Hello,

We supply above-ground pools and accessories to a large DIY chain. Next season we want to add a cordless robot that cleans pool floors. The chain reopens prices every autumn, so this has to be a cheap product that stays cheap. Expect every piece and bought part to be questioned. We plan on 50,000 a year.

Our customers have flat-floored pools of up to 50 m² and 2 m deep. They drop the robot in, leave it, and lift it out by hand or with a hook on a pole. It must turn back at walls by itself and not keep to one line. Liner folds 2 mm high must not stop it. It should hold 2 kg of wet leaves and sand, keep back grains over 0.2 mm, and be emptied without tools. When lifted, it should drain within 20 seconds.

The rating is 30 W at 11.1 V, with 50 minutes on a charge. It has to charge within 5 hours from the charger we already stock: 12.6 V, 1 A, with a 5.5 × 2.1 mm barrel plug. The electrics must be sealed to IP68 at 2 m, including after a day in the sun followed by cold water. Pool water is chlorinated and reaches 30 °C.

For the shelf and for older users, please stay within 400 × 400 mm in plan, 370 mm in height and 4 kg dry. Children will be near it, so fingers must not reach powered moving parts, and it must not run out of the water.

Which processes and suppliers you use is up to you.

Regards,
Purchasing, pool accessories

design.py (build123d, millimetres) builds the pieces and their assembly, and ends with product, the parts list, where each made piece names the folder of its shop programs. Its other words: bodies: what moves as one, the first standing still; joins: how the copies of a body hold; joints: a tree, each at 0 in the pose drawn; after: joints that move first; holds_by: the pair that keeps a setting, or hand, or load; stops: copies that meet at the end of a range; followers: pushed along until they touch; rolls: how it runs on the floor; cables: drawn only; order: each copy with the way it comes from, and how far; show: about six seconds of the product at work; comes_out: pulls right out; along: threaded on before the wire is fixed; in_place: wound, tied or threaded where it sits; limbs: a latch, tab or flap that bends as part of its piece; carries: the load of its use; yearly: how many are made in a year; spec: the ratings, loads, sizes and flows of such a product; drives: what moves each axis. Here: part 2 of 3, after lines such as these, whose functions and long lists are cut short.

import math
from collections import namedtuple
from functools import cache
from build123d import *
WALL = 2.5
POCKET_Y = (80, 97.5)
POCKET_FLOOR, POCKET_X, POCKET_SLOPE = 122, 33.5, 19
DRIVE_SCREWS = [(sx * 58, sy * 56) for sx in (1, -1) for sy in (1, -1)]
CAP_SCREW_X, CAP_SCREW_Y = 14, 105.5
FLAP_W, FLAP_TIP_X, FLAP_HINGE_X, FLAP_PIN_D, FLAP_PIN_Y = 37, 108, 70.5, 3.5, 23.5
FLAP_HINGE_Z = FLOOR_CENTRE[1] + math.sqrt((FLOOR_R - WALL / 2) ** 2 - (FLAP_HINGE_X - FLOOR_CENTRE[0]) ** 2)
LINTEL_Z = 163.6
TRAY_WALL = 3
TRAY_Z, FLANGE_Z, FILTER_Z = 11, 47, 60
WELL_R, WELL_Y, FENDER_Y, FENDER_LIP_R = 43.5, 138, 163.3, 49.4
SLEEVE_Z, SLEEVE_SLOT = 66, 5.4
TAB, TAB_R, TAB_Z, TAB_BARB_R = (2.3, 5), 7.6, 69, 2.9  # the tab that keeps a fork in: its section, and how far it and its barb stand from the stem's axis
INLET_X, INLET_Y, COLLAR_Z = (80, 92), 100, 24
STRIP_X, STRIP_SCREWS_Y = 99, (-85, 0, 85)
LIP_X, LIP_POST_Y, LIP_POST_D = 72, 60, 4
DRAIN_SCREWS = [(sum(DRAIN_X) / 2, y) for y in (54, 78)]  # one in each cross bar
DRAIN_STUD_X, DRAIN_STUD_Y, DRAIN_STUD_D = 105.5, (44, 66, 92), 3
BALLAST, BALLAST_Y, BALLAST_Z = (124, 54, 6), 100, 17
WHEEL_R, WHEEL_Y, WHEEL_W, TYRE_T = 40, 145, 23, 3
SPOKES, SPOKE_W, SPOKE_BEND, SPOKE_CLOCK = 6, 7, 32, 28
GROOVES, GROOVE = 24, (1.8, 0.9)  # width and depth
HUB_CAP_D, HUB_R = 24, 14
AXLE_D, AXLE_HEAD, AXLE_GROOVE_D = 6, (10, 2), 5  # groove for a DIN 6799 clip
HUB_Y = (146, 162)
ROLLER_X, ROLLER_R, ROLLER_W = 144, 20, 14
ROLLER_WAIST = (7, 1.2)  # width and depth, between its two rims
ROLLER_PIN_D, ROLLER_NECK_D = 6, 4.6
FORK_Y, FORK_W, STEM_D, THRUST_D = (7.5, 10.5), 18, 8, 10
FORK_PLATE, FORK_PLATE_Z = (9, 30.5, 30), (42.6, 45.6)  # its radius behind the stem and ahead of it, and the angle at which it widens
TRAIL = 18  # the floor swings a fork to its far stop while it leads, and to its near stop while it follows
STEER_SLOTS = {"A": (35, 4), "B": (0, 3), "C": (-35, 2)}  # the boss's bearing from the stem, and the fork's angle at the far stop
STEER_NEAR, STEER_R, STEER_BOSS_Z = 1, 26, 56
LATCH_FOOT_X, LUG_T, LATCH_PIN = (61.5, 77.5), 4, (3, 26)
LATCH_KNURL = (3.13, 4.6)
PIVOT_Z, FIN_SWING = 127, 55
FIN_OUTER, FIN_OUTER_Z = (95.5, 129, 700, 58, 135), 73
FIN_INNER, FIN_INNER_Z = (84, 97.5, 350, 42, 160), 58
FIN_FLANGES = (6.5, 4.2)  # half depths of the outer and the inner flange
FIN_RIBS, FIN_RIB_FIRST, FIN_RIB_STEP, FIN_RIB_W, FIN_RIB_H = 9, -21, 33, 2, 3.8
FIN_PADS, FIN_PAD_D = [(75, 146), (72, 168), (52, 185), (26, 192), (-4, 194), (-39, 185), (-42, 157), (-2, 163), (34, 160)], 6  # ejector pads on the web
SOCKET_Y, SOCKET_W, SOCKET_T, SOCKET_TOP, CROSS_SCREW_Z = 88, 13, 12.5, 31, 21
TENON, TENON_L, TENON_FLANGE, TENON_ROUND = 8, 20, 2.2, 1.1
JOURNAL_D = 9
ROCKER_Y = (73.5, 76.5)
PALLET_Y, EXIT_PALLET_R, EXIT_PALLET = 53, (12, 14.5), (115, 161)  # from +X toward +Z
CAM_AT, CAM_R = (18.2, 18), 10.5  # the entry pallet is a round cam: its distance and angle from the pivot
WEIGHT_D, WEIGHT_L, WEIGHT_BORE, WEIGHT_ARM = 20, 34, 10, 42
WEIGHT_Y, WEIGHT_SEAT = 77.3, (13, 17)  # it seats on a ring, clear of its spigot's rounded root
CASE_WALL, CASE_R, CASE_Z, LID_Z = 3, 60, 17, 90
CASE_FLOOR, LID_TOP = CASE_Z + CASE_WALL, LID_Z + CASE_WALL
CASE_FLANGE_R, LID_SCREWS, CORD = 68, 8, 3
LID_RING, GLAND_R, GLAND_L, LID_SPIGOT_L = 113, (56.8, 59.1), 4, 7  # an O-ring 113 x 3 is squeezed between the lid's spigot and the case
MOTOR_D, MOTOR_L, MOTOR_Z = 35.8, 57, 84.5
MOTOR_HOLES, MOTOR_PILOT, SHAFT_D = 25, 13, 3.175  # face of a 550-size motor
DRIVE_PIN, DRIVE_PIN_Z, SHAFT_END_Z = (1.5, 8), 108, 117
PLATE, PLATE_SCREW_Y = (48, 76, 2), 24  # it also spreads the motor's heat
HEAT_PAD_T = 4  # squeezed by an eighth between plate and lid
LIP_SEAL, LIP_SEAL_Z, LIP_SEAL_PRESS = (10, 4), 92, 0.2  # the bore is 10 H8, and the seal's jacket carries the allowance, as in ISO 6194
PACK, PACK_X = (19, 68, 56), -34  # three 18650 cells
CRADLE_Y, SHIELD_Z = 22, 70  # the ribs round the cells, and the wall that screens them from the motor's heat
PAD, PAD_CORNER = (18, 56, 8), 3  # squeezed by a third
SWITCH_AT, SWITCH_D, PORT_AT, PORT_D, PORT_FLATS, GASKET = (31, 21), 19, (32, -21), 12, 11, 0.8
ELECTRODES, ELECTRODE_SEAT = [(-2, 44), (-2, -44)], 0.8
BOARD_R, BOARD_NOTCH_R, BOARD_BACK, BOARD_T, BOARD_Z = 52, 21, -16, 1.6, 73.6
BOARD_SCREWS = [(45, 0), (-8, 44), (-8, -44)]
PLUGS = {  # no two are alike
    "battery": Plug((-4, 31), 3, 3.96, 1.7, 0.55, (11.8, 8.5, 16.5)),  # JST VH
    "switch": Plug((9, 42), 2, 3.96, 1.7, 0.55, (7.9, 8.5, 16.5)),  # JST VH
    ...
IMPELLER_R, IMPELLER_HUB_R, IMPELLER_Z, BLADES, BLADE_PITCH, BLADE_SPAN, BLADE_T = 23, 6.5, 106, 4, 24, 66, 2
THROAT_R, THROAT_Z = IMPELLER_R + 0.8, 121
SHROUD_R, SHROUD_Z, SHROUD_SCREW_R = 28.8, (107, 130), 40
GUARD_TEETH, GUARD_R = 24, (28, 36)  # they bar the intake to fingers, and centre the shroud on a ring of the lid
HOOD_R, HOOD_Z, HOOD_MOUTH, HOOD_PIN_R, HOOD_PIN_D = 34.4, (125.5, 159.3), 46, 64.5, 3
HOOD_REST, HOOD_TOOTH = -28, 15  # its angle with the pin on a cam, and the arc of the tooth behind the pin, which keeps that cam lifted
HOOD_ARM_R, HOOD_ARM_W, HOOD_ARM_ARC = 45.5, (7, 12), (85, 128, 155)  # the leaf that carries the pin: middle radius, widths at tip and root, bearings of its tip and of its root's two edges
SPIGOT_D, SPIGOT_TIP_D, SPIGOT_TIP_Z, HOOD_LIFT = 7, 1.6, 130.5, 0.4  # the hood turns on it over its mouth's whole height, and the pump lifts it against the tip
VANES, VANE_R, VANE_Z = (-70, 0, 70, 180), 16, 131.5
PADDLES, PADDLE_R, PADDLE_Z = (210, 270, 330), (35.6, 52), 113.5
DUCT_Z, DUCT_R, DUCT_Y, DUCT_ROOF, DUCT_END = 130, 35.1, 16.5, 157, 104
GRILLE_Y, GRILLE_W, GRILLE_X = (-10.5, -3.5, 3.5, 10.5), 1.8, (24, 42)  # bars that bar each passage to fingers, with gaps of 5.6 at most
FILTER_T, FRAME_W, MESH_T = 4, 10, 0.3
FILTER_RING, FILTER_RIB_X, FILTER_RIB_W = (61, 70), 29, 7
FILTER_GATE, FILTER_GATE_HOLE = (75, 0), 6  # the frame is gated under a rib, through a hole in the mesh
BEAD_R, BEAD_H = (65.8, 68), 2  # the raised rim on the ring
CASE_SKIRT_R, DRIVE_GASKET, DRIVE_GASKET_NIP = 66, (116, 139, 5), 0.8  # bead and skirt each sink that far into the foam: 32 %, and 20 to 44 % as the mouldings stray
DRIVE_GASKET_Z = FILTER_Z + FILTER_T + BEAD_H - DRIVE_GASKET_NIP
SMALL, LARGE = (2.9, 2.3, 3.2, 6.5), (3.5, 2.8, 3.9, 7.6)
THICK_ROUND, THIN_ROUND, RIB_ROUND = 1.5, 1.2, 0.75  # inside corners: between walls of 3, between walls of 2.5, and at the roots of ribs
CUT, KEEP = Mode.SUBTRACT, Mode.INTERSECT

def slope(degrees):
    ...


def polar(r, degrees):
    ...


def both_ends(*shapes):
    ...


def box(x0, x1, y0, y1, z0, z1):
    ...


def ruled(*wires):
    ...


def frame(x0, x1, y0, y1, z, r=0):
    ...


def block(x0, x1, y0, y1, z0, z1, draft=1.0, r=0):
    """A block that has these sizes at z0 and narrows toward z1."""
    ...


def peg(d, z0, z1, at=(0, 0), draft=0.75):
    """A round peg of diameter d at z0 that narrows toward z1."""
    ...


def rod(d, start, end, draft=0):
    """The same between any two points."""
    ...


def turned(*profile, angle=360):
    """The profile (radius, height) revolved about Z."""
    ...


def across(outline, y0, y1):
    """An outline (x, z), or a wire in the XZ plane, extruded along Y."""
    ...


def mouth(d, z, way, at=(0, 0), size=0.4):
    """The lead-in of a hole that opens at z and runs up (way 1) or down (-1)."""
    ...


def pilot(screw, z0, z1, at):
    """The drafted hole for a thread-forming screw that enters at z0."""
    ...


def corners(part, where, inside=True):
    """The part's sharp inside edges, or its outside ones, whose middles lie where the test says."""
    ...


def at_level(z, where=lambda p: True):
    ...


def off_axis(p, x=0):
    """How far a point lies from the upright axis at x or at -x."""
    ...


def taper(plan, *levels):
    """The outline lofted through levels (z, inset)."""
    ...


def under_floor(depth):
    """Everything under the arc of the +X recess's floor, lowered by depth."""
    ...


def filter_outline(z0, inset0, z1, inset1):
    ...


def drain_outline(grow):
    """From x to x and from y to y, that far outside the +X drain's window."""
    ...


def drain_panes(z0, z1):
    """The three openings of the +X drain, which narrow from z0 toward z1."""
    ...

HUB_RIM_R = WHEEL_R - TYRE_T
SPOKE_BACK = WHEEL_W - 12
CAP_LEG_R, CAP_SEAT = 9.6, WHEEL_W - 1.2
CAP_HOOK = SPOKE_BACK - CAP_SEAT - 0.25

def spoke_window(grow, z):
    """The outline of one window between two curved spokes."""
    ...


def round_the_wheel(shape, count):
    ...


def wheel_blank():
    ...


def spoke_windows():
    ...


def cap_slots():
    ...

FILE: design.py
@cache
def make_wheel():
    hub_top, hub_r = HUB_Y[1] - WHEEL_Y, AXLE_D / 2 + 2.6
    with BuildPart() as wheel:
        add(wheel_blank())
        # hollow from behind, round the hub and inside the ring that carries the cap
        add(turned((hub_r, 0), (HUB_RIM_R - 2, 0), (HUB_RIM_R - 2.25, SPOKE_BACK), (CAP_LEG_R + 0.3, SPOKE_BACK), (CAP_LEG_R + 0.2, hub_top - 2.5), (hub_r + 0.25, hub_top - 2.5)), mode=CUT)
        collars = round_the_wheel(ruled(spoke_window(1.7, SPOKE_BACK - 1), spoke_window(1.9, WHEEL_W - 4.6)), SPOKES)
        add(turned((CAP_LEG_R + 2.6, SPOKE_BACK - 0.5), (HUB_RIM_R - 2.5, SPOKE_BACK - 0.5), (HUB_RIM_R - 2.7, WHEEL_W - 4.8), (CAP_LEG_R + 2.8, WHEEL_W - 4.8)).cut(*collars), mode=CUT)
        add(spoke_windows(), mode=CUT)
        add([peg(2 * CAP_LEG_R + 0.6, WHEEL_W, hub_top, draft=1), *cap_slots()], mode=CUT)
        add([peg(AXLE_D + 0.5, 0, WHEEL_W, draft=0.55), mouth(AXLE_D + 0.2, hub_top, -1)], mode=CUT)
    return wheel.part


@cache
def make_tyre():
    with BuildPart() as tyre:
        with BuildSketch(Plane.XZ) as section:
            Polygon((HUB_RIM_R - 1.2, 0), (WHEEL_R - 0.3, 0), (WHEEL_R, WHEEL_W / 3), (WHEEL_R - 0.5, WHEEL_W), (HUB_RIM_R - 1.2, WHEEL_W), align=None)
            fillet([v for v in section.vertices() if v.X > HUB_RIM_R and not 1 < v.Y < WHEEL_W - 1], 1.8)
        revolve(axis=Axis.Z)
        add(wheel_blank(), mode=CUT)
        add(round_the_wheel(block(WHEEL_R - GROOVE[1] - 0.2, WHEEL_R + 2, -GROOVE[0] / 2, GROOVE[0] / 2, WHEEL_W + 1, WHEEL_W / 2 - 1), GROOVES), mode=CUT)
    return tyre.part


@cache
def make_hub_cap():
    """From the face that it sits on."""
    r, hook = HUB_CAP_D / 2, CAP_HOOK
    with BuildPart() as cap:
        with BuildSketch(Plane.XZ):
            with BuildLine():
                Polyline((0, 3.2), (0, 1.2), (r - 3, 0.6), (r - 2.6, 0), (r, 0), (r - 0.05, 1))
                ThreePointArc((r - 0.05, 1), (r - 0.6, 2), (r - 1.6, 2.5))
                TangentArc((0, 3.2), (r - 1.6, 2.5), tangent=(1, 0))
            make_face()
        revolve(axis=Axis.Z)
        x = CAP_LEG_R - 0.15  # two snap legs
        leg = across([(x - 1.6, 1.5), (x, 1.5), (x - 0.1, hook), (x + 0.9, hook), (x + 0.9, hook - 0.5), (x - 0.5, hook - 2.6), (x - 1.35, hook - 2.6)], -3, 3)
        add(both_ends(leg.intersect(block(0, 20, -2.5, 2.5, 2, hook - 3, 0.7))[0]))
    return cap.part


# ======== Steering roller
FORK_TOP = FLANGE_Z - 0.2 - ROLLER_R  # above the roller's axle
FORK_PLATE_H = tuple(z - ROLLER_R for z in FORK_PLATE_Z)
NECK_H = (SLEEVE_Z + 0.2 - ROLLER_R, TAB_Z + 1 - ROLLER_R)


@cache
def make_roller():
    r, w, bore, (waist, deep) = ROLLER_R, ROLLER_W / 2, ROLLER_PIN_D / 2 + 0.15, ROLLER_WAIST
    half = [(r - deep, waist / 2 - 0.3), (r, waist / 2), (r - 0.05, w), (r - 3.1, w), (r - 3.6, 1.3), (bore + 2.6, 1.3), (bore + 2.3, w + 0.2), (bore + 0.1, w + 0.2)]
    with BuildPart() as roller:
        with BuildSketch(Plane.XZ) as section:
            Polygon(*half, (bore, 0), *((x, -z) for x, z in half[::-1]), align=None)
            fillet([v for v in section.vertices() if v.X > r - 0.5], 1.1)
        revolve(axis=Axis.Z)
    return roller.part


def fork_axle_hole(side, reach=FORK_Y[1] + 2):
    """The pin's shank lies in the +Y cheek, its neck in the other."""
    return rod((ROLLER_PIN_D if side > 0 else ROLLER_NECK_D) + 0.2, (TRAIL, side * (FORK_Y[0] - 2), 0), (TRAIL, side * reach, 0))


@cache
def make_fork():
    """About its stem, from the level of the roller's axle. The head's shoulder is a ramp, so that a pull takes the fork out."""
    (y0, y1), w, r, (neck0, neck1), (under, over), (back, ahead, spread) = FORK_Y, FORK_W / 2, STEM_D / 2, NECK_H, FORK_PLATE_H, FORK_PLATE
    neck, head = TAB_BARB_R - 0.3, r - 0.3
    with BuildPart() as fork:
        with BuildSketch(Plane.XY.offset(under)) as plate:
            x, y = polar(back, 90 + spread)
            Polygon((x, y), (x, -y), (x + 40, -y - 40 * slope(spread)), (x + 40, y + 40 * slope(spread)), align=None)
            Circle(back)
            Circle(ahead, mode=KEEP)
            fillet(plate.vertices().group_by(Axis.X)[-1], 2)
            for bearing, far in STEER_SLOTS.values():
                with Locations(Rot(0, 0, bearing - (STEER_NEAR + far) / 2) * Pos(STEER_R, 0)):
                    RectangleRounded(SMALL[0] + 1.6, SMALL[0] + STEER_R * math.radians(far - STEER_NEAR), 0.8, mode=CUT)
        extrude(amount=over - under)
        add(turned((0, over), (THRUST_D / 2 + 0.3, over), (THRUST_D / 2, FORK_TOP), (r, FORK_TOP), (r - 0.2, neck0), (neck, neck0), (neck, neck1 - head + neck),
                   (head, neck1), (head - 0.02, neck1 + 0.6), (neck - 0.3, neck1 + 3), (0, neck1 + 3)))
        side = across([(4, under + 1), (TRAIL - w + 1.4, -2.5), (TRAIL + w - 1, 0), (TRAIL + w - 0.4, under + 1)], -20, 20) + rod(2 * w - 2, (TRAIL, -20, 0), (TRAIL, 20, 0))
        cheek = side.intersect(block(0, 40, y0 - 0.25, y1 + 0.25, under + 1, -w, 0.6))[0]
        add([cheek, cheek.mirror(Plane.XZ)])
        add([fork_axle_hole(1), fork_axle_hole(-1), peg(3.4, under - 1, neck1 + 4, draft=0.6)], mode=CUT)
    return fork.part


@cache
def make_roller_pin():
    """From under its head, along -Z; split, with a barb that passes through the roller and catches behind the far cheek."""
    r, neck, shoulder, grip = ROLLER_PIN_D / 2, ROLLER_NECK_D / 2, sum(FORK_Y) - 0.3, 2 * FORK_Y[1] + 0.4
    with BuildPart() as pin:
        add(turned((0, 1.8), (2.5, 1.8), (5.5, 0.9), (5.5, 0), (r, 0), (r, -shoulder), (neck, -shoulder), (neck, -grip), (neck + 0.5, -grip), (neck + 0.5, -grip - 0.5), (neck - 0.6, -grip - 2.6), (0, -grip - 2.6)))
        add([box(-4, 4, s * (neck - 0.5), s * 4, -shoulder, -grip - 3) for s in (1, -1)], mode=CUT)
        add([box(-0.7, 0.7, -4, 4, -grip + 10, -grip - 3), box(-0.7, 0.7, -4, 4, -1, -grip + 12)], mode=CUT)
    return pin.part


# ======== Fin, sockets and rockers, about the pivot
def fin_loop(plan, centre, inset, depth, way):
    """One of the fin's two outlines, from the middle plane to depth, drafted inward (way 1) or outward (-1)."""
    return Pos(0, centre) * taper(plan, (0, inset), (depth, inset + way * depth * slope(1)))


@cache
def make_fin():
    """Lying flat: X runs along the pivot, Y up the legs."""
    (outer, inner), foot, y0, y1 = FIN_FLANGES, SOCKET_TOP + 0.1, SOCKET_Y - SOCKET_W / 2, SOCKET_Y + SOCKET_W / 2
    with BuildPart() as hollow:  # between the two flanges, above the web and between the ribs
        add(Pos(0, 0, WALL / 2) * fin_loop(FIN_OUTER, FIN_OUTER_Z, WALL, outer, -1))
        add([Pos(0, FIN_RIB_FIRST + k * FIN_RIB_STEP) * Rot(0, 0, 45) * block(-200, 200, -FIN_RIB_W / 2, FIN_RIB_W / 2, 0, FIN_RIB_H, 2) for k in range(FIN_RIBS)], mode=CUT)
        add([fin_loop(FIN_INNER, FIN_INNER_Z, -2, inner, 1), *(peg(FIN_PAD_D, 1, WALL / 2 + 0.4, at, 5) for at in FIN_PADS)], mode=CUT)
    with BuildPart() as leg:
        add(block(y0, y1, foot, foot + WALL, 0, SOCKET_T / 2 + 0.1))
        add(ruled(*(Wire.make_polygon([(y0 + d, foot + 1, z), (y0 + 3.8 - d, foot + 1, z), (y0 + 3.8 - d, foot + 15, z), (y0 + d, foot + 10, z)]) for d, z in ((0.1, 0), (0.2, inner + 0.8)))))
        add(block(SOCKET_Y - TENON / 2 + 1, SOCKET_Y + TENON / 2 - 1, foot - TENON_L + 0.2, foot + 1, 0, 2.1))  # the tenon is an H in section
        add([block(y, y + TENON_FLANGE, foot - TENON_L, foot + 1, 0, TENON / 2, 0.6) for y in (SOCKET_Y - TENON / 2, SOCKET_Y + TENON / 2 - TENON_FLANGE)])
        fillet(corners(leg.part, at_level(TENON / 2, lambda p: p.Y < foot - 1 and abs(p.X - SOCKET_Y) > TENON / 2 - 0.5), inside=False), TENON_ROUND)
        add(peg(SMALL[2], -1, 5, (SOCKET_Y, CROSS_SCREW_Z), 0), mode=CUT)
    with BuildPart() as fin:
        add(fin_loop(FIN_OUTER, FIN_OUTER_Z, 0, outer, 1))
        add(hollow.part, mode=CUT)
        add(Pos(0, 0, -1) * fin_loop(FIN_INNER, FIN_INNER_Z, 0, outer + 2, -1), mode=CUT)
        add(block(-120, 120, -100, foot + 0.5, outer + 1, -1), mode=CUT)
        add([leg.part, leg.part.mirror(Plane.YZ)])
        mirror(about=Plane.XY)
    return fin.part


KEY_Y, KEY_FLATS = ROCKER_Y[0] - 2.5, 6.4
CROSS_BOSS_X, CROSS_SEAT_X = (SOCKET_T / 2 + 3, -SOCKET_T / 2 - 4.2), 6  # the far boss takes two diameters of the screw's thread


def tenon_bore():
    half = TENON / 2 + 0.3
    bore = block(-half, half, SOCKET_Y - half, SOCKET_Y + half, SOCKET_TOP + 1, 5.5, 0.55)
    return bore.fillet(TENON_ROUND, corners(bore, lambda p: p.Z < SOCKET_TOP, inside=False))


def journal_core():
    return rod(5, (0, POCKET_Y[1] + 5, 0), (0, SOCKET_Y - 6, 0), 0.6) + rod(LARGE[1] + 0.25, (0, SOCKET_Y - 5, 0), (0, KEY_Y - 1, 0), 0.55)


@cache
def make_socket():
    """On the +Y side."""
    w, t, (y0, y1) = SOCKET_W / 2, SOCKET_T / 2, POCKET_Y
    with BuildPart() as socket:
        add([Plane.YZ * block(SOCKET_Y - w, SOCKET_Y + w, 0, SOCKET_TOP, 0, s * t, 1) for s in (1, -1)])
        fillet([e for e in socket.edges() if abs(e.center().X) > t - 0.1 and e.length > 20], 1.2)
        add([rod(SOCKET_T - 0.3, (0, y0 + 0.9, 0), (0, y1 - 0.9, 0)), rod(JOURNAL_D, (0, KEY_Y, 0), (0, y1 + WALL, 0))])
        add([box(-6, 6, KEY_Y - 1, ROCKER_Y[1], s * KEY_FLATS / 2, s * 6) for s in (1, -1)], mode=CUT)
        add([rod(8.4, (0, SOCKET_Y, CROSS_SCREW_Z), (x, SOCKET_Y, CROSS_SCREW_Z), 1) for x in CROSS_BOSS_X])
        add([tenon_bore(), journal_core()], mode=CUT)
        for d, x0, x1 in ((5.9, CROSS_BOSS_X[0] + 1, CROSS_SEAT_X), (SMALL[2], CROSS_BOSS_X[0], 0), (SMALL[1], 0, CROSS_BOSS_X[1] - 1)):
            add(rod(d, (x0, SOCKET_Y, CROSS_SCREW_Z), (x1, SOCKET_Y, CROSS_SCREW_Z)), mode=CUT)
    return socket.part


def exit_pallet():
    """An arc about the pivot, on which the hood's pin rests without turning the fin."""
    start, end = EXIT_PALLET

    def section(y, shrink):
        r0, r1, d = EXIT_PALLET_R[0] + shrink, EXIT_PALLET_R[1] - shrink, math.degrees(shrink / EXIT_PALLET_R[0])
        at = lambda r, angle: (polar(r, angle)[0], y, polar(r, angle)[1])
        bows = [Edge.make_three_point_arc(*(at(r, t) for t in (start + d, (start + end) / 2, end - d))) for r in (r0, r1)]
        return Wire([bows[0], Edge.make_line(at(r0, end - d), at(r1, end - d)), bows[1], Edge.make_line(at(r1, start + d), at(r0, start + d))])

    return ruled(section(ROCKER_Y[0] + 1, -0.3), section(PALLET_Y, 0))


@cache
def make_rocker():
    """. The hood's pin wedges under the cam, leans the fin back by 22 degrees and drops on to the exit pallet.
    Drag keeps it there from 0.12 m/s on; when the fin comes up past about 15 degrees, the pin leaves for the other rocker."""
    (y0, y1), tip, (x, z) = ROCKER_Y, WEIGHT_Y + WEIGHT_L - 0.5, polar(*CAM_AT)
    with BuildPart() as rocker:
        with BuildSketch(Plane.XZ.offset(-y0)):
            Circle(EXIT_PALLET_R[1] + 1.5)
            with Locations((x, z)):
                Circle(CAM_R + 0.3)
            with Locations((0, -WEIGHT_ARM)):
                Circle(9)
            Polygon((-9, -WEIGHT_ARM), (9, -WEIGHT_ARM), (13, 0), (-13, 0), align=None)
        extrude(amount=y0 - y1)
        add([exit_pallet(), rod(2 * CAM_R, (x, PALLET_Y, z), (x, y0, z), -0.6) - rod(2 * CAM_R - 3.6, (x, PALLET_Y, z), (x, y0, z), 0.6)])
        add([rod(12.6, (0, y0, 0), (0, KEY_Y - WALL, 0), 1), rod(WEIGHT_BORE - 0.2, (0, y1, -WEIGHT_ARM), (0, tip, -WEIGHT_ARM), 0.55)])
        fillet(corners(rocker.part, lambda p: abs(p.Y - y0) < 0.01 and math.dist((x, z), (p.X, p.Z)) < CAM_R - 1), THIN_ROUND)  # in the cam
        fillet(corners(rocker.part, lambda p: abs(p.Y - y1) < 0.01 or abs(p.Y - y0) < 0.01 and math.dist((x, z), (p.X, p.Z)) > CAM_R + 1), RIB_ROUND)  # hub, pallet and spigot
        add(Plane((0, y1, -WEIGHT_ARM), z_dir=(0, 1, 0)) * make_ring(*WEIGHT_SEAT, WEIGHT_Y - y1))
        add(rod(JOURNAL_D + 0.2, (0, KEY_Y, 0), (0, y1, 0)).intersect(box(-9, 9, 60, 90, -KEY_FLATS / 2 - 0.1, KEY_FLATS / 2 + 0.1))[0], mode=CUT)
        add([rod(LARGE[2], (0, 60, 0), (0, y1, 0)), rod(5, (0, y0, -WEIGHT_ARM), (0, tip - 13, -WEIGHT_ARM), 0.6), rod(LARGE[1] + 0.1, (0, tip, -WEIGHT_ARM), (0, tip - 14, -WEIGHT_ARM), 0.6)], mode=CUT)
    return rocker.part


WEIGHT_EDGE = 0.8


def make_weight():
    """The two right the fin with 0.035 N m under water."""
    with BuildPart() as weight:
        Cylinder(WEIGHT_D / 2, WEIGHT_L, align=(Align.CENTER, Align.CENTER, Align.MIN))
        chamfer(weight.edges().filter_by(GeomType.CIRCLE), WEIGHT_EDGE)
        Hole(WEIGHT_BORE / 2)
    return weight.part


@cache
def make_pivot_cap():
    """Closes a pocket's floor and holds the lower halves of its bearings."""
    top, r = POCKET_FLOOR - WALL - PIVOT_Z, JOURNAL_D / 2
    with BuildPart() as cap:
        with BuildSketch(Plane.XY.offset(top)):
            with Locations((0, (POCKET_Y[0] + CAP_SCREW_Y) / 2 + 1.25)):
                RectangleRounded(2 * CAP_SCREW_X + 10, CAP_SCREW_Y - POCKET_Y[0] + 6.5, 4)
            with Locations((CAP_SCREW_X, CAP_SCREW_Y), (-CAP_SCREW_X, CAP_SCREW_Y)):
                Circle(SMALL[2] / 2, mode=CUT)
        extrude(amount=-WALL)
        add([block(-r - 0.2, r + 0.2, y, y + 2.3, top, -2, 1.5) for y in (POCKET_Y[0] - 1.8, POCKET_Y[1] - 0.5)])
        add(rod(JOURNAL_D + 0.4, (0, 70, 0), (0, 110, 0)), mode=CUT)
    return cap.part


# ======== Filter
def make_mesh():
    """Polyester cloth with openings of 0.18."""
    with BuildPart() as mesh:
        add(filter_outline(0, 3.5, MESH_T, 3.5))
        add([peg(2 * FILTER_RING[0] + 6, -1, 1, draft=0), peg(FILTER_GATE_HOLE, -1, 1, FILTER_GATE, 0)], mode=CUT)
    return mesh.part

@cache
def make_filter_frame():
    """From its underside."""
    top, w, (r0, r1) = FILTER_T, FILTER_RIB_W / 2, BEAD_R
    with BuildPart() as panes:
        add(filter_outline(-1, FRAME_W + 0.1, top + 1, FRAME_W - 0.1))
        add(peg(2 * FILTER_RING[1] + 0.3, -2, top + 2, draft=2), mode=CUT)
        add([block(x - w, x + w, -160, 160, -2, top + 2, 2) for x in (FILTER_RIB_X, -FILTER_RIB_X)], mode=CUT)
        add(block(-180, 180, -w, w, -2, top + 2, 2), mode=CUT)
    with BuildPart() as filter_frame:
        add(filter_outline(0, 0.3, top, 0.45))
        add(turned((r0 - 0.3, top), (r1 + 0.3, top), (r1, top + BEAD_H), (r0, top + BEAD_H)))
        add([panes.part, peg(2 * FILTER_RING[0] + 0.4, top + 3, -1, draft=1.5)], mode=CUT)
        add(make_mesh(), mode=CUT)
    return filter_frame.part


# ======== Flaps, lips and ballast of the tray, at the +X end
INLET_FLAP_T, STRIP_T, DRAIN_FLAP_T = 1, 3, 1.5
INLET_FLAP = (INLET_X[0] - 4, STRIP_X + 6, INLET_Y + 3, 6)  # from x to x, half length, corner radius
STRIP_STOP = (5.4, 0.8 * INLET_FLAP_T)  # spigots that seat on the bosses, so that the flap is squeezed by a fifth
INLET_FLAP_HOLE = STRIP_STOP[0] + 0.2
BALLAST_HOLE, BALLAST_CORNER = 8.2, 5


def make_inlet_flap():
    x0, x1, y, r = INLET_FLAP
    with BuildPart() as flap:
        with BuildSketch():
            with Locations(((x0 + x1) / 2, 0)):
                RectangleRounded(x1 - x0, 2 * y, r)
            with Locations(*((STRIP_X, y) for y in STRIP_SCREWS_Y)):
                Circle(INLET_FLAP_HOLE / 2, mode=CUT)
        extrude(amount=INLET_FLAP_T)
    return flap.part


def make_clamp_strip():
    with BuildPart() as strip:
        with BuildSketch():
            RectangleRounded(11, 2 * INLET_Y, 3)
        extrude(amount=STRIP_T, taper=1)
        add([peg(STRIP_STOP[0], 0, -STRIP_STOP[1], (0, y), 2) for y in STRIP_SCREWS_Y])
        with Locations(*((0, y, STRIP_T) for y in STRIP_SCREWS_Y)):
            Hole(SMALL[2] / 2)
    return strip.part


def stud(d):
    """A soft stud that is pulled through the tray's floor."""
    r, z = d / 2, TRAY_WALL + 0.05
    return turned((0, -0.5), (r, -0.5), (r, z), (r + 0.7, z), (r + 0.7, z + 0.5), (r - 0.7, z + 3), (0, z + 3))


def make_drain_flap():
    """Suction holds it shut; the water's weight opens it when the cleaner is lifted."""
    with BuildPart() as flap:
        add(Solid.extrude(Face(frame(DRAIN_STUD_X - 4, *drain_outline(3)[1:], 0, 4)), (0, 0, -DRAIN_FLAP_T)))
        with Locations(*((DRAIN_STUD_X, y) for y in DRAIN_STUD_Y)):
            add(stud(DRAIN_STUD_D))
    return flap.part


DRAIN_LAP, DRAIN_CORNER, DRAIN_FRAME_T = 3, 6, 3  # how far mesh and frame reach beyond the window


def make_drain_mesh():
    """The filter's cloth, which keeps the dirt in while the water drains."""
    with BuildPart() as mesh:
        with BuildSketch():
            add(Face(frame(*drain_outline(DRAIN_LAP), 0, DRAIN_CORNER)))
            with Locations(*DRAIN_SCREWS):
                Circle(SMALL[2] / 2, mode=CUT)
        extrude(amount=MESH_T)
    return mesh.part


def make_drain_frame():
    """Clamps the mesh on the drain's collar."""
    with BuildPart() as clamp:
        add(block(*drain_outline(DRAIN_LAP), 0, DRAIN_FRAME_T, 1, DRAIN_CORNER))
        add([*drain_panes(DRAIN_FRAME_T + 1, -1), *(peg(SMALL[2], -1, DRAIN_FRAME_T + 1, at, 0) for at in DRAIN_SCREWS)], mode=CUT)
    return clamp.part


def make_lip():
    half, reach, slit, back, blade_t = INLET_Y - 4, TRAY_Z - 1, 16, 2, 0.8
    with BuildPart() as lip:
        add([Plane.YZ * block(-half, half, -back, 0, 0, s * 3, 0.6) for s in (1, -1)])
        add(box(-blade_t / 2, blade_t / 2, -half + 0.5, half - 0.5, -1, -reach))
        add([box(-2, 2, y - 0.6, y + 0.6, -back - 1, -reach - 1) for y in range(slit - half, half, slit)], mode=CUT)
        with Locations((0, LIP_POST_Y), (0, -LIP_POST_Y)):
            add(stud(LIP_POST_D))
    return lip.part


def make_ballast():
    with BuildPart() as plate:
        with BuildSketch():
            RectangleRounded(*BALLAST[:2], BALLAST_CORNER)
            Circle(BALLAST_HOLE / 2, mode=CUT)
        extrude(amount=BALLAST[2])
    return plate.part


CLIP_T = 0.7
AXLE_HEAD_Y = HUB_Y[1] + 0.3
AXLE_GRIP = AXLE_HEAD_Y - (WELL_Y - TRAY_WALL) + 0.1
AXLE_L = AXLE_GRIP + CLIP_T + 2.5


def make_axle():
    """From under its head, along -Z."""
    r, groove, (head_d, head_h), end = AXLE_D / 2, AXLE_GROOVE_D / 2, AXLE_HEAD, -AXLE_GRIP - CLIP_T - 0.05
    with BuildPart() as axle:
        with BuildSketch(Plane.XZ):
            Polygon((0, head_h), (head_d / 2 - 0.4, head_h), (head_d / 2, head_h - 0.4), (head_d / 2, 0), (r, 0), (r, -AXLE_GRIP), (groove, -AXLE_GRIP), (groove, end), (r, end), (r, 0.5 - AXLE_L), (r - 0.5, -AXLE_L), (0, -AXLE_L), align=None)
        revolve(axis=Axis.Z)
    return axle.part


# ======== Sealed drive
LID_SCREW_AT = [polar(CASE_FLANGE_R, 360 * (k + 0.5) / LID_SCREWS) for k in range(LID_SCREWS)]
SHROUD_SCREW_AT = [polar(SHROUD_SCREW_R, 90 + 120 * k) for k in range(3)]
PLATE_SCREW_AT = [(0, PLATE_SCREW_Y), (0, -PLATE_SCREW_Y)]
PACK_TOP = CASE_FLOOR + PACK[2]
PLATE_CORNER, MOTOR_SCREW_HOLE = 8, 3.4


@cache
def make_case():
    r, t, low, lean = CASE_R, CASE_WALL, DRIVE_GASKET_Z + DRIVE_GASKET[2] - DRIVE_GASKET_NIP, (LID_Z - CASE_Z) * slope(0.75)
    (thick, long, _), rib_top, gland, ledge = PACK, CASE_FLOOR + 28, GLAND_R[1], LID_Z - GLAND_L
    with BuildPart() as case:
        with BuildSketch(Plane.XZ) as section:
            cup = [(0, CASE_Z), (r - lean, CASE_Z), (r - 0.1, ledge - t), (gland + t - 0.1, ledge - t + 1), (gland + t, LID_Z - t)]
            skirt = [(CASE_SKIRT_R - 0.3, LID_Z - t), (CASE_SKIRT_R, low), (CASE_FLANGE_R - 0.3, low), (CASE_FLANGE_R, LID_Z)]
            seat = [(gland + 0.4, LID_Z), (gland, LID_Z - 1), (gland - 0.03, ledge), (r - t + 0.3, ledge), (r - t, ledge - 0.3)]  # for the O-ring, with its lead-in
            Polygon(*cup, *skirt, *seat, (r - t - lean, CASE_FLOOR), (0, CASE_FLOOR), align=None)
            fillet([v for v in section.vertices() if v.X > 1 and abs(v.Y - CASE_Z) < 0.01], 4.5)
            fillet([v for v in section.vertices() if abs(v.Y - LID_Z + t) < 0.01 or abs(v.Y - ledge + t) < 0.01], THIN_ROUND)  # under the flange and the O-ring's seat
            fillet([v for v in section.vertices() if abs(v.Y - ledge) < 0.01 and v.X > gland - 0.1], RIB_ROUND)
        revolve(axis=Axis.Z)
        add([peg(SMALL[3], LID_Z, LID_Z - 14, at) for at in LID_SCREW_AT])
        for at in LID_SCREW_AT:
            add([pilot(SMALL, LID_Z, LID_Z - 11.5, at), mouth(SMALL[1] + 0.1, LID_Z, -1, at)], mode=CUT)
        with BuildPart() as cradle:
            face = PACK_X + thick / 2 + 0.3
            add(block(face, face + 2.5, -CRADLE_Y - 3, CRADLE_Y + 3, CASE_FLOOR, SHIELD_Z, 0.55))
            for s in (1, -1):
                add(block(face + 1, face + 8, s * CRADLE_Y - 1.1, s * CRADLE_Y + 1.1, CASE_FLOOR, rib_top, 0.6))
                add(block(-r, PACK_X - thick / 2 - 0.3, s * CRADLE_Y - 1.1, s * CRADLE_Y + 1.1, CASE_FLOOR, rib_top, 0.6))
                add(block(PACK_X - 1.1, PACK_X + 1.1, *sorted((s * (long / 2 + 0.9), s * r)), CASE_FLOOR, rib_top, 0.6))
            add(peg(2 * r - 4.5, CASE_Z, LID_Z, draft=0), mode=KEEP)
        add(cradle.part)
        fillet(corners(case.part, lambda p: off_axis(p) < r - t and p.Z < rib_top - 1), THIN_ROUND)
        add(peg(SWITCH_D + 0.2, CASE_Z, CASE_FLOOR, SWITCH_AT, 0), mode=CUT)
        add(Pos(*PORT_AT) * peg(PORT_D + 0.2, CASE_Z, CASE_FLOOR, draft=0).intersect(box(-9, 9, -PORT_FLATS / 2 - 0.1, PORT_FLATS / 2 + 0.1, 0, 50))[0], mode=CUT)
        for at in ELECTRODES:  # each with the seat of an O-ring 4 x 1
            add([peg(4.1, CASE_Z, CASE_FLOOR, at, 0), peg(6.6, CASE_Z, CASE_Z + ELECTRODE_SEAT, at, 0)], mode=CUT)
    return case.part


def make_drive_gasket():
    """Soft closed-cell foam between the drive's skirt and the filter's ring, so that no water goes round the mesh."""
    return make_ring(*DRIVE_GASKET)


def toward(at):
    return Rot(0, 0, math.degrees(math.atan2(at[1], at[0])))


POST_R = math.hypot(*DRIVE_SCREWS[0])
POST_SPIGOT_D = 7
POST_SLOT_PLAY = 0.7  # each way: the duct's four slots point at the pump's axis, so they centre it however the two mouldings shrink


def post_bores():
    return [peg(10.4, LID_Z - 0.01, DUCT_Z - WALL, at, 1) for at in DRIVE_SCREWS]


@cache
def make_lid():
    (seal_d, seal_w), plate_top = LIP_SEAL, MOTOR_Z + PLATE[2]
    seat, seat_top, spigot, low = seal_d / 2, LIP_SEAL_Z + 2 * seal_w + 0.2, GLAND_R[0], LID_Z - LID_SPIGOT_L
    tower_top = seat_top + 1.6
    with BuildPart() as lid:
        with BuildSketch(Plane.XY.offset(LID_Z)):
            Circle(CASE_FLANGE_R)
            with Locations(*LID_SCREW_AT):
                Circle(4.2)
            with Locations(*(toward(at) for at in DRIVE_SCREWS)):
                SlotCenterPoint((POST_R - 15, 0), (POST_R, 0), 18)
            with Locations(*LID_SCREW_AT):
                Circle(SMALL[2] / 2, mode=CUT)
        extrude(amount=CASE_WALL)
        # above: seal tower, posts up to the duct, ribs, and the shroud's bosses and ring
        add([peg(seal_d + 6, LID_TOP, tower_top), *(peg(15, LID_TOP, DUCT_Z, at, 1) for at in DRIVE_SCREWS), *(peg(POST_SPIGOT_D, DUCT_Z, DUCT_Z + WALL - 0.2, at, 1) for at in DRIVE_SCREWS)])
        add([toward(at) * block(seal_d / 2 + 1.5, POST_R - 6, -1.1, 1.1, LID_TOP, LID_TOP + 5) for at in DRIVE_SCREWS])
        add([toward(at) * across([(POST_R - 30, LID_TOP), (POST_R - 5.8, LID_TOP), (POST_R - 5.8, DUCT_Z - 12)], -2, 2).intersect(block(0, 99, -1, 1, LID_TOP, DUCT_Z, 0.6))[0] for at in DRIVE_SCREWS])
        add(round_the_wheel(block(seal_d / 2 + 1.5, CASE_R + 2, -1.1, 1.1, LID_TOP, LID_TOP + 4), 4))
        add([*(peg(SMALL[3] + 0.4, LID_TOP, SHROUD_Z[0], at) for at in SHROUD_SCREW_AT), *(peg(SMALL[3], LID_TOP, LID_TOP + 4.5, at) for at in PLATE_SCREW_AT)])
        add(turned((GUARD_R[0] - 2.2, LID_TOP), (GUARD_R[0] - 0.1, LID_TOP), (GUARD_R[0] - 0.12, LID_TOP + 2), (GUARD_R[0] - 0.7, LID_TOP + 2.8), (GUARD_R[0] - 2.1, LID_TOP + 2.8)))
        # below: spigot, the motor's pilot, bosses for plate and board, ribs over the cells
        add(turned((spigot - 2.7, LID_Z), (spigot + 0.02, LID_Z), (spigot - 0.04, low + 1), (spigot - 0.5, low), (spigot - 2.6, low)))
        add(turned((MOTOR_PILOT / 2 + 0.08, LID_Z), (9, LID_Z), (8.9, plate_top + 0.5), (MOTOR_PILOT / 2 + 0.5, plate_top + 0.5), (MOTOR_PILOT / 2 + 0.11, plate_top + 1)))
        add([*(peg(SMALL[3], LID_Z, plate_top, at) for at in PLATE_SCREW_AT), *(peg(SMALL[3] + 0.4, LID_Z, BOARD_Z, at) for at in BOARD_SCREWS)])
        add([block(x - 1.1, x + 1.1, -PAD[1] / 2 + 2, PAD[1] / 2 - 2, LID_Z, PACK_TOP + 0.68 * PAD[2]) for x in (PACK_X - 4, PACK_X + 4)])
        fillet(corners(lid.part, at_level(LID_TOP)), RIB_ROUND)
        fillet(corners(lid.part, at_level(LID_Z, lambda p: abs(off_axis(p) - spigot + 2.7) < 0.1)), THICK_ROUND)
        fillet(corners(lid.part, at_level(LID_Z, lambda p: off_axis(p) > GUARD_R[0])), RIB_ROUND)  # all that stands outside the heat pad, and the O-ring's gland
        add(turned((0, LIP_SEAL_Z), (seat, LIP_SEAL_Z), (seat, seat_top), (seat + 0.5, tower_top), (0, tower_top)), mode=CUT)  # the seals' bore, with its lead-in
        add(peg(SHAFT_D + 1, LID_Z - 1, LID_TOP, draft=0), mode=CUT)
        add([*post_bores(), *(peg(LARGE[2], DUCT_Z - 5, DUCT_Z + 5, at, 0) for at in DRIVE_SCREWS)], mode=CUT)
        add([*(pilot(SMALL, SHROUD_Z[0], LID_TOP + 1, at) for at in SHROUD_SCREW_AT), *(pilot(SMALL, plate_top, LID_TOP + 2, at) for at in PLATE_SCREW_AT), *(pilot(SMALL, BOARD_Z, LID_Z - 1, at) for at in BOARD_SCREWS)], mode=CUT)
    return lid.part


PLATE_HOLES = [(MOTOR_PILOT + 0.3, (0, 0)), *((MOTOR_SCREW_HOLE, (s * MOTOR_HOLES / 2, 0)) for s in (1, -1)), *((SMALL[2], at) for at in PLATE_SCREW_AT)]


def make_motor_plate():
    with BuildPart() as plate:
        with BuildSketch():
            RectangleRounded(*PLATE[:2], PLATE_CORNER)
            for d, at in PLATE_HOLES:
                with Locations(at):
                    Circle(d / 2, mode=CUT)
        extrude(amount=PLATE[2])
    return plate.part


HEAT_PAD_SLOT, HEAT_PAD_HOLE = (7.5, 19), 7.2  # half length between centres, and width, of the slot round the motor's pilot and screws


def make_heat_pad():
    """Leads the motor's heat through the lid into the pumped water."""
    with BuildPart() as pad:
        with BuildSketch():
            RectangleRounded(*PLATE[:2], PLATE_CORNER)
            SlotCenterToCenter(2 * HEAT_PAD_SLOT[0], HEAT_PAD_SLOT[1], mode=CUT)
            with Locations(*PLATE_SCREW_AT):
                Circle(HEAT_PAD_HOLE / 2, mode=CUT)
        extrude(amount=HEAT_PAD_T)
    return pad.part


def pin_at(plug, k):
    return plug.at[0] + (k - (plug.pins - 1) / 2) * plug.pitch, plug.at[1] + plug.offset


def make_board():
    """Its parts face down in the drive."""
    with BuildPart() as board:
        with BuildSketch():
            Circle(BOARD_R)
            with Locations((BOARD_BACK, 0)):
                Rectangle(BOARD_R, 2 * BOARD_R, align=(Align.MAX, Align.CENTER), mode=CUT)
            SlotCenterPoint((-BOARD_R / 2, 0), (0, 0), 2 * BOARD_NOTCH_R, mode=CUT)
            with Locations(*BOARD_SCREWS):
                Circle(SMALL[2] / 2, mode=CUT)
            for plug in PLUGS.values():
                with Locations(*(pin_at(plug, k) for k in range(plug.pins))):
                    Circle(plug.hole / 2, mode=CUT)
        extrude(amount=BOARD_T)
    return board.part


def make_pad():
    with BuildPart() as pad:
        with BuildSketch():
            RectangleRounded(*PAD[:2], PAD_CORNER)
        extrude(amount=PAD[2])
    return pad.part


PORT_FLANGE, PORT_MOUTH = (15.5, 2), 6.3  # barrel socket 5.5 x 2.1


def make_port_plug():
    """Over the charging socket's face, which lies at z = 0."""
    r, stem = PORT_FLANGE[0] / 2, PORT_MOUTH / 2 + 0.3
    with BuildPart() as plug:
        add(turned((0, 2), (r + 1.2, 2), (r + 1.8, 1.4), (r + 1.8, -1.8), (r + 0.05, -1.8), (r + 0.05, 0), (stem, 0), (stem, -4.2), (stem - 0.7, -5), (1.3, -5), (1.3, 0), (0, 0)))
        add(Solid.extrude(Face(frame(-4, 4, r - 1, r + 9, 1.2, 3)), (0, 0, -1.2)))  # pull tab
    return plug.part


# ======== Pump
BLADE_Z = IMPELLER_Z + 8  # middle of the blades
IMPELLER_TOP = SHAFT_END_Z + 2.5


def blade(above, below=None, r0=IMPELLER_HUB_R - 1.5, r1=IMPELLER_R + 1):
    """A screw surface that lifts the water when it turns counterclockwise, with that much above it and below it (None: down to the hub's foot)."""
    sections = []
    for k in range(7):
        angle = BLADE_SPAN * (k / 6 - 0.5)
        z = BLADE_Z - BLADE_PITCH * angle / 360
        root, tip = (math.hypot(1, BLADE_PITCH / (2 * math.pi * r)) for r in (r0 + 2, r1))
        low = (IMPELLER_Z - 2,) * 2 if below is None else (z - below * root, z - 0.7 * below * tip)
        sections.append(Wire.make_polygon([(*polar(r0, angle), z + above * root), (*polar(r1, angle), z + 0.7 * above * tip), (*polar(r1, angle), low[1]), (*polar(r0, angle), low[0])]))
    return Solid.make_loft(sections)


@cache
def make_impeller():
    r, top = IMPELLER_HUB_R, IMPELLER_TOP
    half, wide = DRIVE_PIN[1] / 2 + 0.2, DRIVE_PIN[0] / 2 + 0.12
    with BuildPart() as bore:  # for the motor's shaft, with the slot that shuts its drive pin in
        add(peg(SHAFT_D + 0.3, IMPELLER_Z, SHAFT_END_Z, draft=0.55))
        add(block(-half, half, -wide, wide, IMPELLER_Z, DRIVE_PIN_Z + wide + 0.2, 0.55))
    with BuildPart() as impeller:
        add(round_the_wheel(blade(BLADE_T / 2, BLADE_T / 2), BLADES))
        add(peg(2 * IMPELLER_R, IMPELLER_Z - 2, top + 2, draft=0), mode=KEEP)
        add(turned((0, IMPELLER_Z), (r - 0.7, IMPELLER_Z), (r - 0.55, BLADE_Z), (r - 0.65, top), (r - 1.6, top + 1), (2.4, top + 1), (2.4, top - 0.5), (0, top - 0.5)))
        add([bore.part, peg(2.2, SHAFT_END_Z - 1, top, draft=0)], mode=CUT)
    return impeller.part


@cache
def make_shroud():
    """The impeller runs in the throat; the hood's skirt overlaps the outer wall."""
    r, (z0, z1), throat = SHROUD_R, SHROUD_Z, THROAT_R
    with BuildPart() as shroud:
        with BuildSketch(Plane.XZ) as section:
            with BuildLine():
                Polyline((throat, z0 + 3), (throat + 0.12, THROAT_Z), (throat + 1.9, THROAT_Z), (throat + 2.2, z0 + WALL), (r, z0 + WALL), (r + 0.25, z1),
                         (r + 1.8, z1), (r + 2.4, z1 - 0.8), (r + 2.7, z0 + WALL), (GUARD_R[1] + 1, z0 + WALL), (GUARD_R[1] + 1, z0), (throat + 3, z0))
                RadiusArc((throat + 3, z0), (throat, z0 + 3), 3.05)
            make_face()
            fillet([v for v in section.vertices() if abs(v.Y - z0 - WALL) < 0.01 and v.X < GUARD_R[1]], THIN_ROUND)
        revolve(axis=Axis.Z)
        add(round_the_wheel(Rot(0, 0, 180 / GUARD_TEETH) * block(GUARD_R[0] - 0.12, GUARD_R[1], -0.95, 0.95, z0, LID_TOP + 0.5, 0.6), GUARD_TEETH))
        fillet(corners(shroud.part, at_level(z0)), RIB_ROUND)
        with BuildSketch(Plane.XY.offset(z0)):
            with Locations(*(toward(at) for at in SHROUD_SCREW_AT)):
                SlotCenterPoint((SHROUD_SCREW_R - 1, 0), (SHROUD_SCREW_R, 0), 11)
        extrude(amount=WALL)
        add(round_the_wheel(block(r + 1.5, HOOD_R + 0.3, -1, 1, z0 + 1, HOOD_Z[0] - 0.2), 6))  # the hood rests on these ribs
        add([peg(SMALL[2], z0, z0 + WALL, at, 0) for at in SHROUD_SCREW_AT], mode=CUT)
    return shroud.part


def hood_room():
    room = peg(2 * HOOD_R - 4.6, HOOD_Z[0], HOOD_Z[1] - 2.3, draft=0.65)
    return room.fillet(THIN_ROUND, room.edges().sort_by(Axis.Z)[-1:])


def hood_mouth():
    return Plane.YZ * block(-HOOD_MOUTH / 2 - 0.3, HOOD_MOUTH / 2 + 0.3, DUCT_Z + 2.5, HOOD_Z[1] - 2.3 - THIN_ROUND, -HOOD_R - 6, -18, 0.8, 3)


def hood_arm():
    """A tapered leaf that curves round the hood to the pin. It springs down when the fin is folded while a cam or pallet stands over the pin."""
    (tip, root), (start, end, foot), r, neck = HOOD_ARM_W, HOOD_ARM_ARC, HOOD_R - 1, PALLET_Y - 1
    edges = [[polar(HOOD_ARM_R + s * w / 2, a) for w, a in ((tip, start), ((tip + root) / 2, (start + end) / 2), (root, end))] for s in (1, -1)]
    with BuildPart() as arm:
        with BuildSketch(Plane.XY.offset(HOOD_Z[0])) as plan:
            with BuildLine():
                for points, bearing in zip(edges, (foot, end)):
                    bow = ThreePointArc(points)
                    TangentArc(bow @ 1, polar(r, bearing), tangent=bow % 1)
                Line(polar(r, foot), polar(r, end))
                Line(edges[0][0], edges[1][0])
            make_face()
            Polygon((-2, HOOD_ARM_R), (2, HOOD_ARM_R), (1.6, neck), (-1.6, neck), align=None)
            fillet([v for v in plan.vertices() if abs(v.X) < 2 and v.Y < neck - 1], THIN_ROUND)
        extrude(amount=HOOD_PIN_D)
    return arm.part


@cache
def make_hood():
    """Its mouth faces -X and its pin +Y. The swirl drags its vanes round; the paddles brake it, and its arm springs as the pin lands."""
    (z0, z1), (r0, r1), floor = HOOD_Z, PADDLE_R, SPIGOT_TIP_Z - HOOD_LIFT
    paddle = block(HOOD_R - 2, r1, -1.3, 1.3, z0, z0 + HOOD_PIN_D) + block(r0, r1, -1.3, 1.3, z0, PADDLE_Z)
    with BuildPart() as hood:
        add(peg(2 * HOOD_R, z0, z1, draft=0.65))
        fillet(hood.edges().sort_by(Axis.Z)[-1], 1.5)
        add([Rot(0, 0, angle) * paddle for angle in PADDLES])
        add(hood_arm())
        add(rod(HOOD_PIN_D - 0.05, (0, 50, PIVOT_Z), (0, HOOD_PIN_R, PIVOT_Z)))
        tooth = [(HOOD_PIN_R - 8.5, z0 + 0.3), (HOOD_PIN_R - 0.3, z0 + 0.3), (HOOD_PIN_R - 0.3, z0 + HOOD_PIN_D - 0.3), (HOOD_PIN_R - 8.5, z0 + HOOD_PIN_D - 0.3)]
        add(Rot(0, 0, 90 - HOOD_TOOTH) * turned(*tooth, angle=HOOD_TOOTH))
        vanes = [Rot(0, 0, angle) * block(VANE_R, HOOD_R, -1.1, 1.1, z1, VANE_Z, 0.6) for angle in VANES]
        add(hood_room().cut(*vanes, peg(SPIGOT_D + 4.6, z1, floor - 2.2, draft=0.65)), mode=CUT)
        add([hood_mouth() - hood_room(), peg(SPIGOT_D + 0.3, z1, floor, draft=0.55), mouth(SPIGOT_D + 0.3, z1, -1)], mode=CUT)
        fillet(corners(hood.part, lambda p: off_axis(p) < SPIGOT_D), THIN_ROUND)  # in and round the hub
        fillet(corners(hood.part, lambda p: p.Z > VANE_Z + 2 and p.X > 0 and off_axis(p) > SPIGOT_D), RIB_ROUND)  # along the vanes
        fillet(corners(hood.part, lambda p: abs(off_axis(p) - HOOD_R) < 0.5 and z0 + 1 < p.Z < z0 + 2), THIN_ROUND)  # beside the arms
        fillet(corners(hood.part, at_level(z0 + HOOD_PIN_D, lambda p: abs(off_axis(p) - HOOD_R) < 0.5 and p.Y > 0)), RIB_ROUND)  # over the leaf's root
    return hood.part


DUCT_TOP = HOOD_Z[1] + 1.2
DUCT_BACK_X = FLAP_HINGE_X - 2.4


def duct_passage():
    """From the chamber out to the +X mouth."""
    return Plane.YZ * block(-DUCT_Y - 0.9, DUCT_Y + 0.9, DUCT_Z + 2.2, DUCT_ROOF + 0.6, 115, 25, 0.55, 2)


def duct_grille():
    """The bars across the +X passage. The chamber cuts them off at its wall, where slide and core meet between them."""
    return [Plane.YZ * block(y - GRILLE_W / 2, y + GRILLE_W / 2, DUCT_Z + 1, DUCT_ROOF + 1, *GRILLE_X, 0.55) for y in GRILLE_Y]


def duct_chamber():
    r = SPIGOT_D / 2
    spigot = turned((0, DUCT_TOP + 1), (r, DUCT_TOP + 1), (r - 0.29, SPIGOT_TIP_Z + 1.8), (SPIGOT_TIP_D / 2, SPIGOT_TIP_Z), (0, SPIGOT_TIP_Z))
    chamber = peg(2 * DUCT_R, DUCT_Z, DUCT_TOP, draft=0.65) - spigot
    return chamber.fillet(THIN_ROUND, corners(chamber, at_level(DUCT_TOP), inside=False))


@cache
def make_duct():
    z0, wide, r = DUCT_Z, DUCT_Y + 3.4, FLAP_PIN_D / 2 + 0.1
    with BuildPart() as arm:
        add(block(20, DUCT_END, -wide, wide, z0, DUCT_ROOF + 2.9, 0.65))
        add(box(DUCT_BACK_X, 120, -30, 30, z0 - 1, 170) - under_floor(WALL + 0.05), mode=CUT)  # the flap's seat
        add(block(DUCT_BACK_X - 2.2, DUCT_BACK_X + 0.1, -wide + 0.6, wide - 0.6, DUCT_ROOF + 2, LINTEL_Z + 0.3))
        for s in (1, -1):  # cheeks with the notches for the flap's pins
            add(block(FLAP_HINGE_X - 4.2, FLAP_HINGE_X + 3.4, *sorted((s * (FLAP_W / 2 + 0.2), s * (FLAP_W / 2 + 2.7))), z0, FLAP_HINGE_Z + 1.2, 0.65))
        add([rod(2 * r, (FLAP_HINGE_X, -30, FLAP_HINGE_Z), (FLAP_HINGE_X, 30, FLAP_HINGE_Z)), box(FLAP_HINGE_X - r, FLAP_HINGE_X + r, -30, 30, FLAP_HINGE_Z, 170)], mode=CUT)
    with BuildPart() as duct:
        with BuildSketch(Plane.XY.offset(z0)):
            Circle(DUCT_R + 7)
            with Locations(*(toward(at) for at in DRIVE_SCREWS)):
                SlotCenterPoint((POST_R - 22, 0), (POST_R + POST_SLOT_PLAY, 0), 14)
                SlotCenterPoint((POST_R, 0), (POST_R + POST_SLOT_PLAY, 0), POST_SPIGOT_D + 0.3, mode=CUT)
        extrude(amount=WALL)
        add([peg(2 * (DUCT_R + WALL), z0, DUCT_TOP + WALL, draft=0.65), *both_ends(arm.part)])
        add([toward(at) * block(DUCT_R + 1, POST_R - 8, -1, 1, z0 + 1, z0 + 9) for at in DRIVE_SCREWS])
        fillet(corners(duct.part, lambda p: p.Z > z0 + WALL - 0.01 and abs(p.X) < DUCT_BACK_X - 5), RIB_ROUND)
        add(both_ends(duct_passage()), mode=CUT)
        add(both_ends(*duct_grille()))
        add(duct_chamber(), mode=CUT)
        add(peg(SPIGOT_D - 3.4, DUCT_TOP + WALL, SPIGOT_TIP_Z + 3.5, draft=0.6), mode=CUT)  # cores the spigot
    return duct.part


# ======== Bought parts
def make_screw(d, length, head_d, head_h):
    with BuildPart() as screw:
        add(turned((0, head_h), (0.33 * head_d, head_h), (head_d / 2, 0.55 * head_h), (head_d / 2, 0), (d / 2, 0), (d / 2, 0.3 * d - length), (0.35 * d, -length), (0, -length)))
        add([box(-w, w, -t, t, 0.5 * head_h, head_h + 1) for w, t in ((0.26 * head_d, 0.06 * head_d), (0.06 * head_d, 0.26 * head_d))], mode=CUT)
    return screw.part


def make_ring(bore, outside, thick):
    """A washer, gasket or clip."""
    with BuildPart() as washer:
        with BuildSketch():
            Circle(outside / 2)
            Circle(bore / 2, mode=CUT)
        extrude(amount=thick)
    return washer.part


def make_nut(bore, flats, thick):
    with BuildPart() as nut:
        with BuildSketch():
            RegularPolygon(flats / 2, 6, major_radius=False)
            Circle(bore / 2, mode=CUT)
        extrude(amount=thick)
    return nut.part


def make_lock_nut():
    """ISO 10511 M4."""
    with BuildPart() as nut:
        add([make_nut(4, 7, 3.2), turned((2, 3.2), (3.3, 3.2), (3.3, 4.5), (2.8, 5), (2, 5))])
    return nut.part


def make_o_ring(bore, cord):
    with BuildPart() as o_ring:
        Torus((bore + cord) / 2, cord / 2)
    return o_ring.part


def make_dowel(d, length):
    with BuildPart() as dowel:
        Cylinder(d / 2, length, align=(Align.CENTER, Align.CENTER, Align.MIN))
        chamfer(dowel.edges().filter_by(GeomType.CIRCLE), 0.1 * d)
    return dowel.part


def make_latch_pin():
    """About its middle. The knurl at its +Z end bites in the outer lug."""
    (d, length), (knurl, band) = LATCH_PIN, LATCH_KNURL
    with BuildPart() as pin:
        add([Pos(0, 0, -length / 2) * make_dowel(d, length), peg(knurl, length / 2 - 0.4, length / 2 - band, draft=0)])
    return pin.part


MOTOR_TAB_X, MOTOR_TAB_L, MOTOR_TAPPED = 12, 4, 5


def make_motor():
    with BuildPart() as motor:
        add(peg(MOTOR_D, 0, 7 - MOTOR_L, draft=0))
        fillet(motor.edges().sort_by(Axis.Z)[-1], 0.9)
        add([peg(MOTOR_D - 1, 0, -MOTOR_L, draft=0) - peg(MOTOR_D, 1, -5, draft=0), peg(MOTOR_PILOT, -MOTOR_L - 3, 4.5, draft=0)])
        add([box(x - 0.2, x + 0.2, -1.8, 1.8, -MOTOR_L, -MOTOR_L - MOTOR_TAB_L) for x in (MOTOR_TAB_X, -MOTOR_TAB_X)])
        add([peg(SHAFT_D + 0.04, 5, -MOTOR_L, draft=0), *(peg(3, 0, -MOTOR_TAPPED, (s * MOTOR_HOLES / 2, 0), 0) for s in (1, -1))], mode=CUT)
        add([box(-6, 6, s * (MOTOR_D / 2 - 2), s * MOTOR_D, -6, -18) for s in (1, -1)], mode=CUT)
    return motor.part


def make_motor_shaft():
    """Its end has a 20 degree lead-in for the seals, and the cross hole is countersunk."""
    r, hole = SHAFT_D / 2, DRIVE_PIN[0] + 0.04
    with BuildPart() as shaft:
        add(turned((0, MOTOR_Z - MOTOR_L + 0.1), (r, MOTOR_Z - MOTOR_L + 0.1), (r, SHAFT_END_Z - 0.8), (r - 0.8 * slope(20), SHAFT_END_Z), (0, SHAFT_END_Z)))
        add([rod(hole, (-3, 0, DRIVE_PIN_Z), (3, 0, DRIVE_PIN_Z)), peg(2, SHAFT_END_Z, SHAFT_END_Z - 6, draft=0)], mode=CUT)
        add(both_ends(rod(hole + 0.6, (r + 0.15, 0, DRIVE_PIN_Z), (r - 0.45, 0, DRIVE_PIN_Z), 30)), mode=CUT)
    return shaft.part


def make_lip_seal():
    """The open side, with the spring, faces the water."""
    r, d, w = SHAFT_D / 2, LIP_SEAL[0] + LIP_SEAL_PRESS, LIP_SEAL[1]
    with BuildPart() as seal:
        add(turned((d / 2 - 0.3, 0), (d / 2, 0.4), (d / 2, w), (d / 2 - 1, w), (d / 2 - 1, 1.2), (r + 1.3, 1.2), (r + 1.3, w - 0.3), (r + 0.7, w - 0.3), (r, w - 1.1), (r + 0.6, 1), (r + 0.6, 0)))
    return seal.part


def make_pack():
    with BuildPart() as pack:
        Box(*PACK, align=(Align.CENTER, Align.CENTER, Align.MIN))
        fillet(pack.edges().filter_by(Axis.Y), 5)
    return pack.part


SWITCH_DEPTH, SWITCH_TAB, SWITCH_TRAVEL, PORT_DEPTH = 30, (4.75, 7), 2.5, 14


def make_switch():
    with BuildPart() as switch:
        add(turned((0, -SWITCH_DEPTH), (SWITCH_D / 2 - 1, -SWITCH_DEPTH), (SWITCH_D / 2 - 1, -16), (SWITCH_D / 2, -16), (SWITCH_D / 2, 0), (11, 0), (11, 1.2), (10.2, 2), (7.35, 2), (7.35, -0.6 - SWITCH_TRAVEL), (0, -0.6 - SWITCH_TRAVEL)))
        add([box(x - 0.25, x + 0.25, -1.4, 1.4, -SWITCH_DEPTH, -SWITCH_DEPTH - SWITCH_TAB[1]) for x in (SWITCH_TAB[0], -SWITCH_TAB[0])])
    return switch.part


def make_button():
    with BuildPart() as button:
        add(peg(14.5, -0.5, 2.3, draft=0))
        fillet(button.edges().sort_by(Axis.Z)[-1], 0.25)
    return button.part

def make_port():
    d, h = PORT_FLANGE
    with BuildPart() as port:
        add(peg(PORT_D, 0, -PORT_DEPTH, draft=0))
        add(box(-9, 9, -PORT_FLATS / 2, PORT_FLATS / 2, -20, 1), mode=KEEP)
        add(peg(d, 0, h, draft=0))
        add(turned((1, h - 10), (PORT_MOUTH / 2, h - 10), (PORT_MOUTH / 2, h), (0, h), (0, h - 1), (1, h - 1)), mode=CUT)
        add([box(x - 0.2, x + 0.2, -1.1, 1.1, -PORT_DEPTH, -PORT_DEPTH - 4.5) for x in (3, -3)])
    return port.part


SOLDER_TAG_HOLE = 4.3  # screw hole
SOLDER_TAG_RING = 7  # ring's outside diameter
SOLDER_TAG_T = 0.3  # sheet thickness
SOLDER_TAG_BEND = 5.5  # from the screw to the bend
SOLDER_TAG_TAIL = 8.5  # from the bend to the tail's end
SOLDER_TAG_WIDE = 3.5  # tail width
SOLDER_TAG_EYE = 1.6  # wire eye
SOLDER_TAG_ANGLE = 0  # the tail's rise from flat


def make_solder_tag_tag():
    with BuildPart() as tag:
        Cylinder(SOLDER_TAG_RING / 2, SOLDER_TAG_T, align=(Align.CENTER, Align.CENTER, Align.MIN))
        with Locations((SOLDER_TAG_BEND / 2, 0, SOLDER_TAG_T / 2)):
            Box(SOLDER_TAG_BEND, SOLDER_TAG_WIDE, SOLDER_TAG_T)
        with Locations(Location((SOLDER_TAG_BEND, 0, SOLDER_TAG_T / 2), (90, 0, 0))):
            Cylinder(SOLDER_TAG_T / 2, SOLDER_TAG_WIDE)  # rounds the bend
        with Locations(Location((SOLDER_TAG_BEND, 0, SOLDER_TAG_T / 2), (0, -SOLDER_TAG_ANGLE, 0))):
            with Locations(((SOLDER_TAG_TAIL - SOLDER_TAG_WIDE / 2) / 2, 0, 0)):
                Box(SOLDER_TAG_TAIL - SOLDER_TAG_WIDE / 2, SOLDER_TAG_WIDE, SOLDER_TAG_T)
            with Locations((SOLDER_TAG_TAIL - SOLDER_TAG_WIDE / 2, 0, 0)):
                Cylinder(SOLDER_TAG_WIDE / 2, SOLDER_TAG_T)
                Cylinder(SOLDER_TAG_EYE / 2, 3 * SOLDER_TAG_T, mode=Mode.SUBTRACT)
        Cylinder(SOLDER_TAG_HOLE / 2, 3 * SOLDER_TAG_T, mode=Mode.SUBTRACT)
    return tag.part


def make_connector(wide, deep, high):
    """A keyed header with its plug in it."""
    with BuildPart() as connector:
        add([box(-wide / 2, wide / 2, -deep / 2, deep / 2, 0, 0.65 * high), box(0.6 - wide / 2, wide / 2 - 0.6, 0.9 - deep / 2, deep / 2 - 0.9, 0, high)])
        add(box(-1.5, 1.5, -deep / 2, 0, 0.75 * high, 0.95 * high))
    return connector.part


# ======== Places
HERE, UP, DOWN = Location(), Location(), Rot(180, 0, 0)
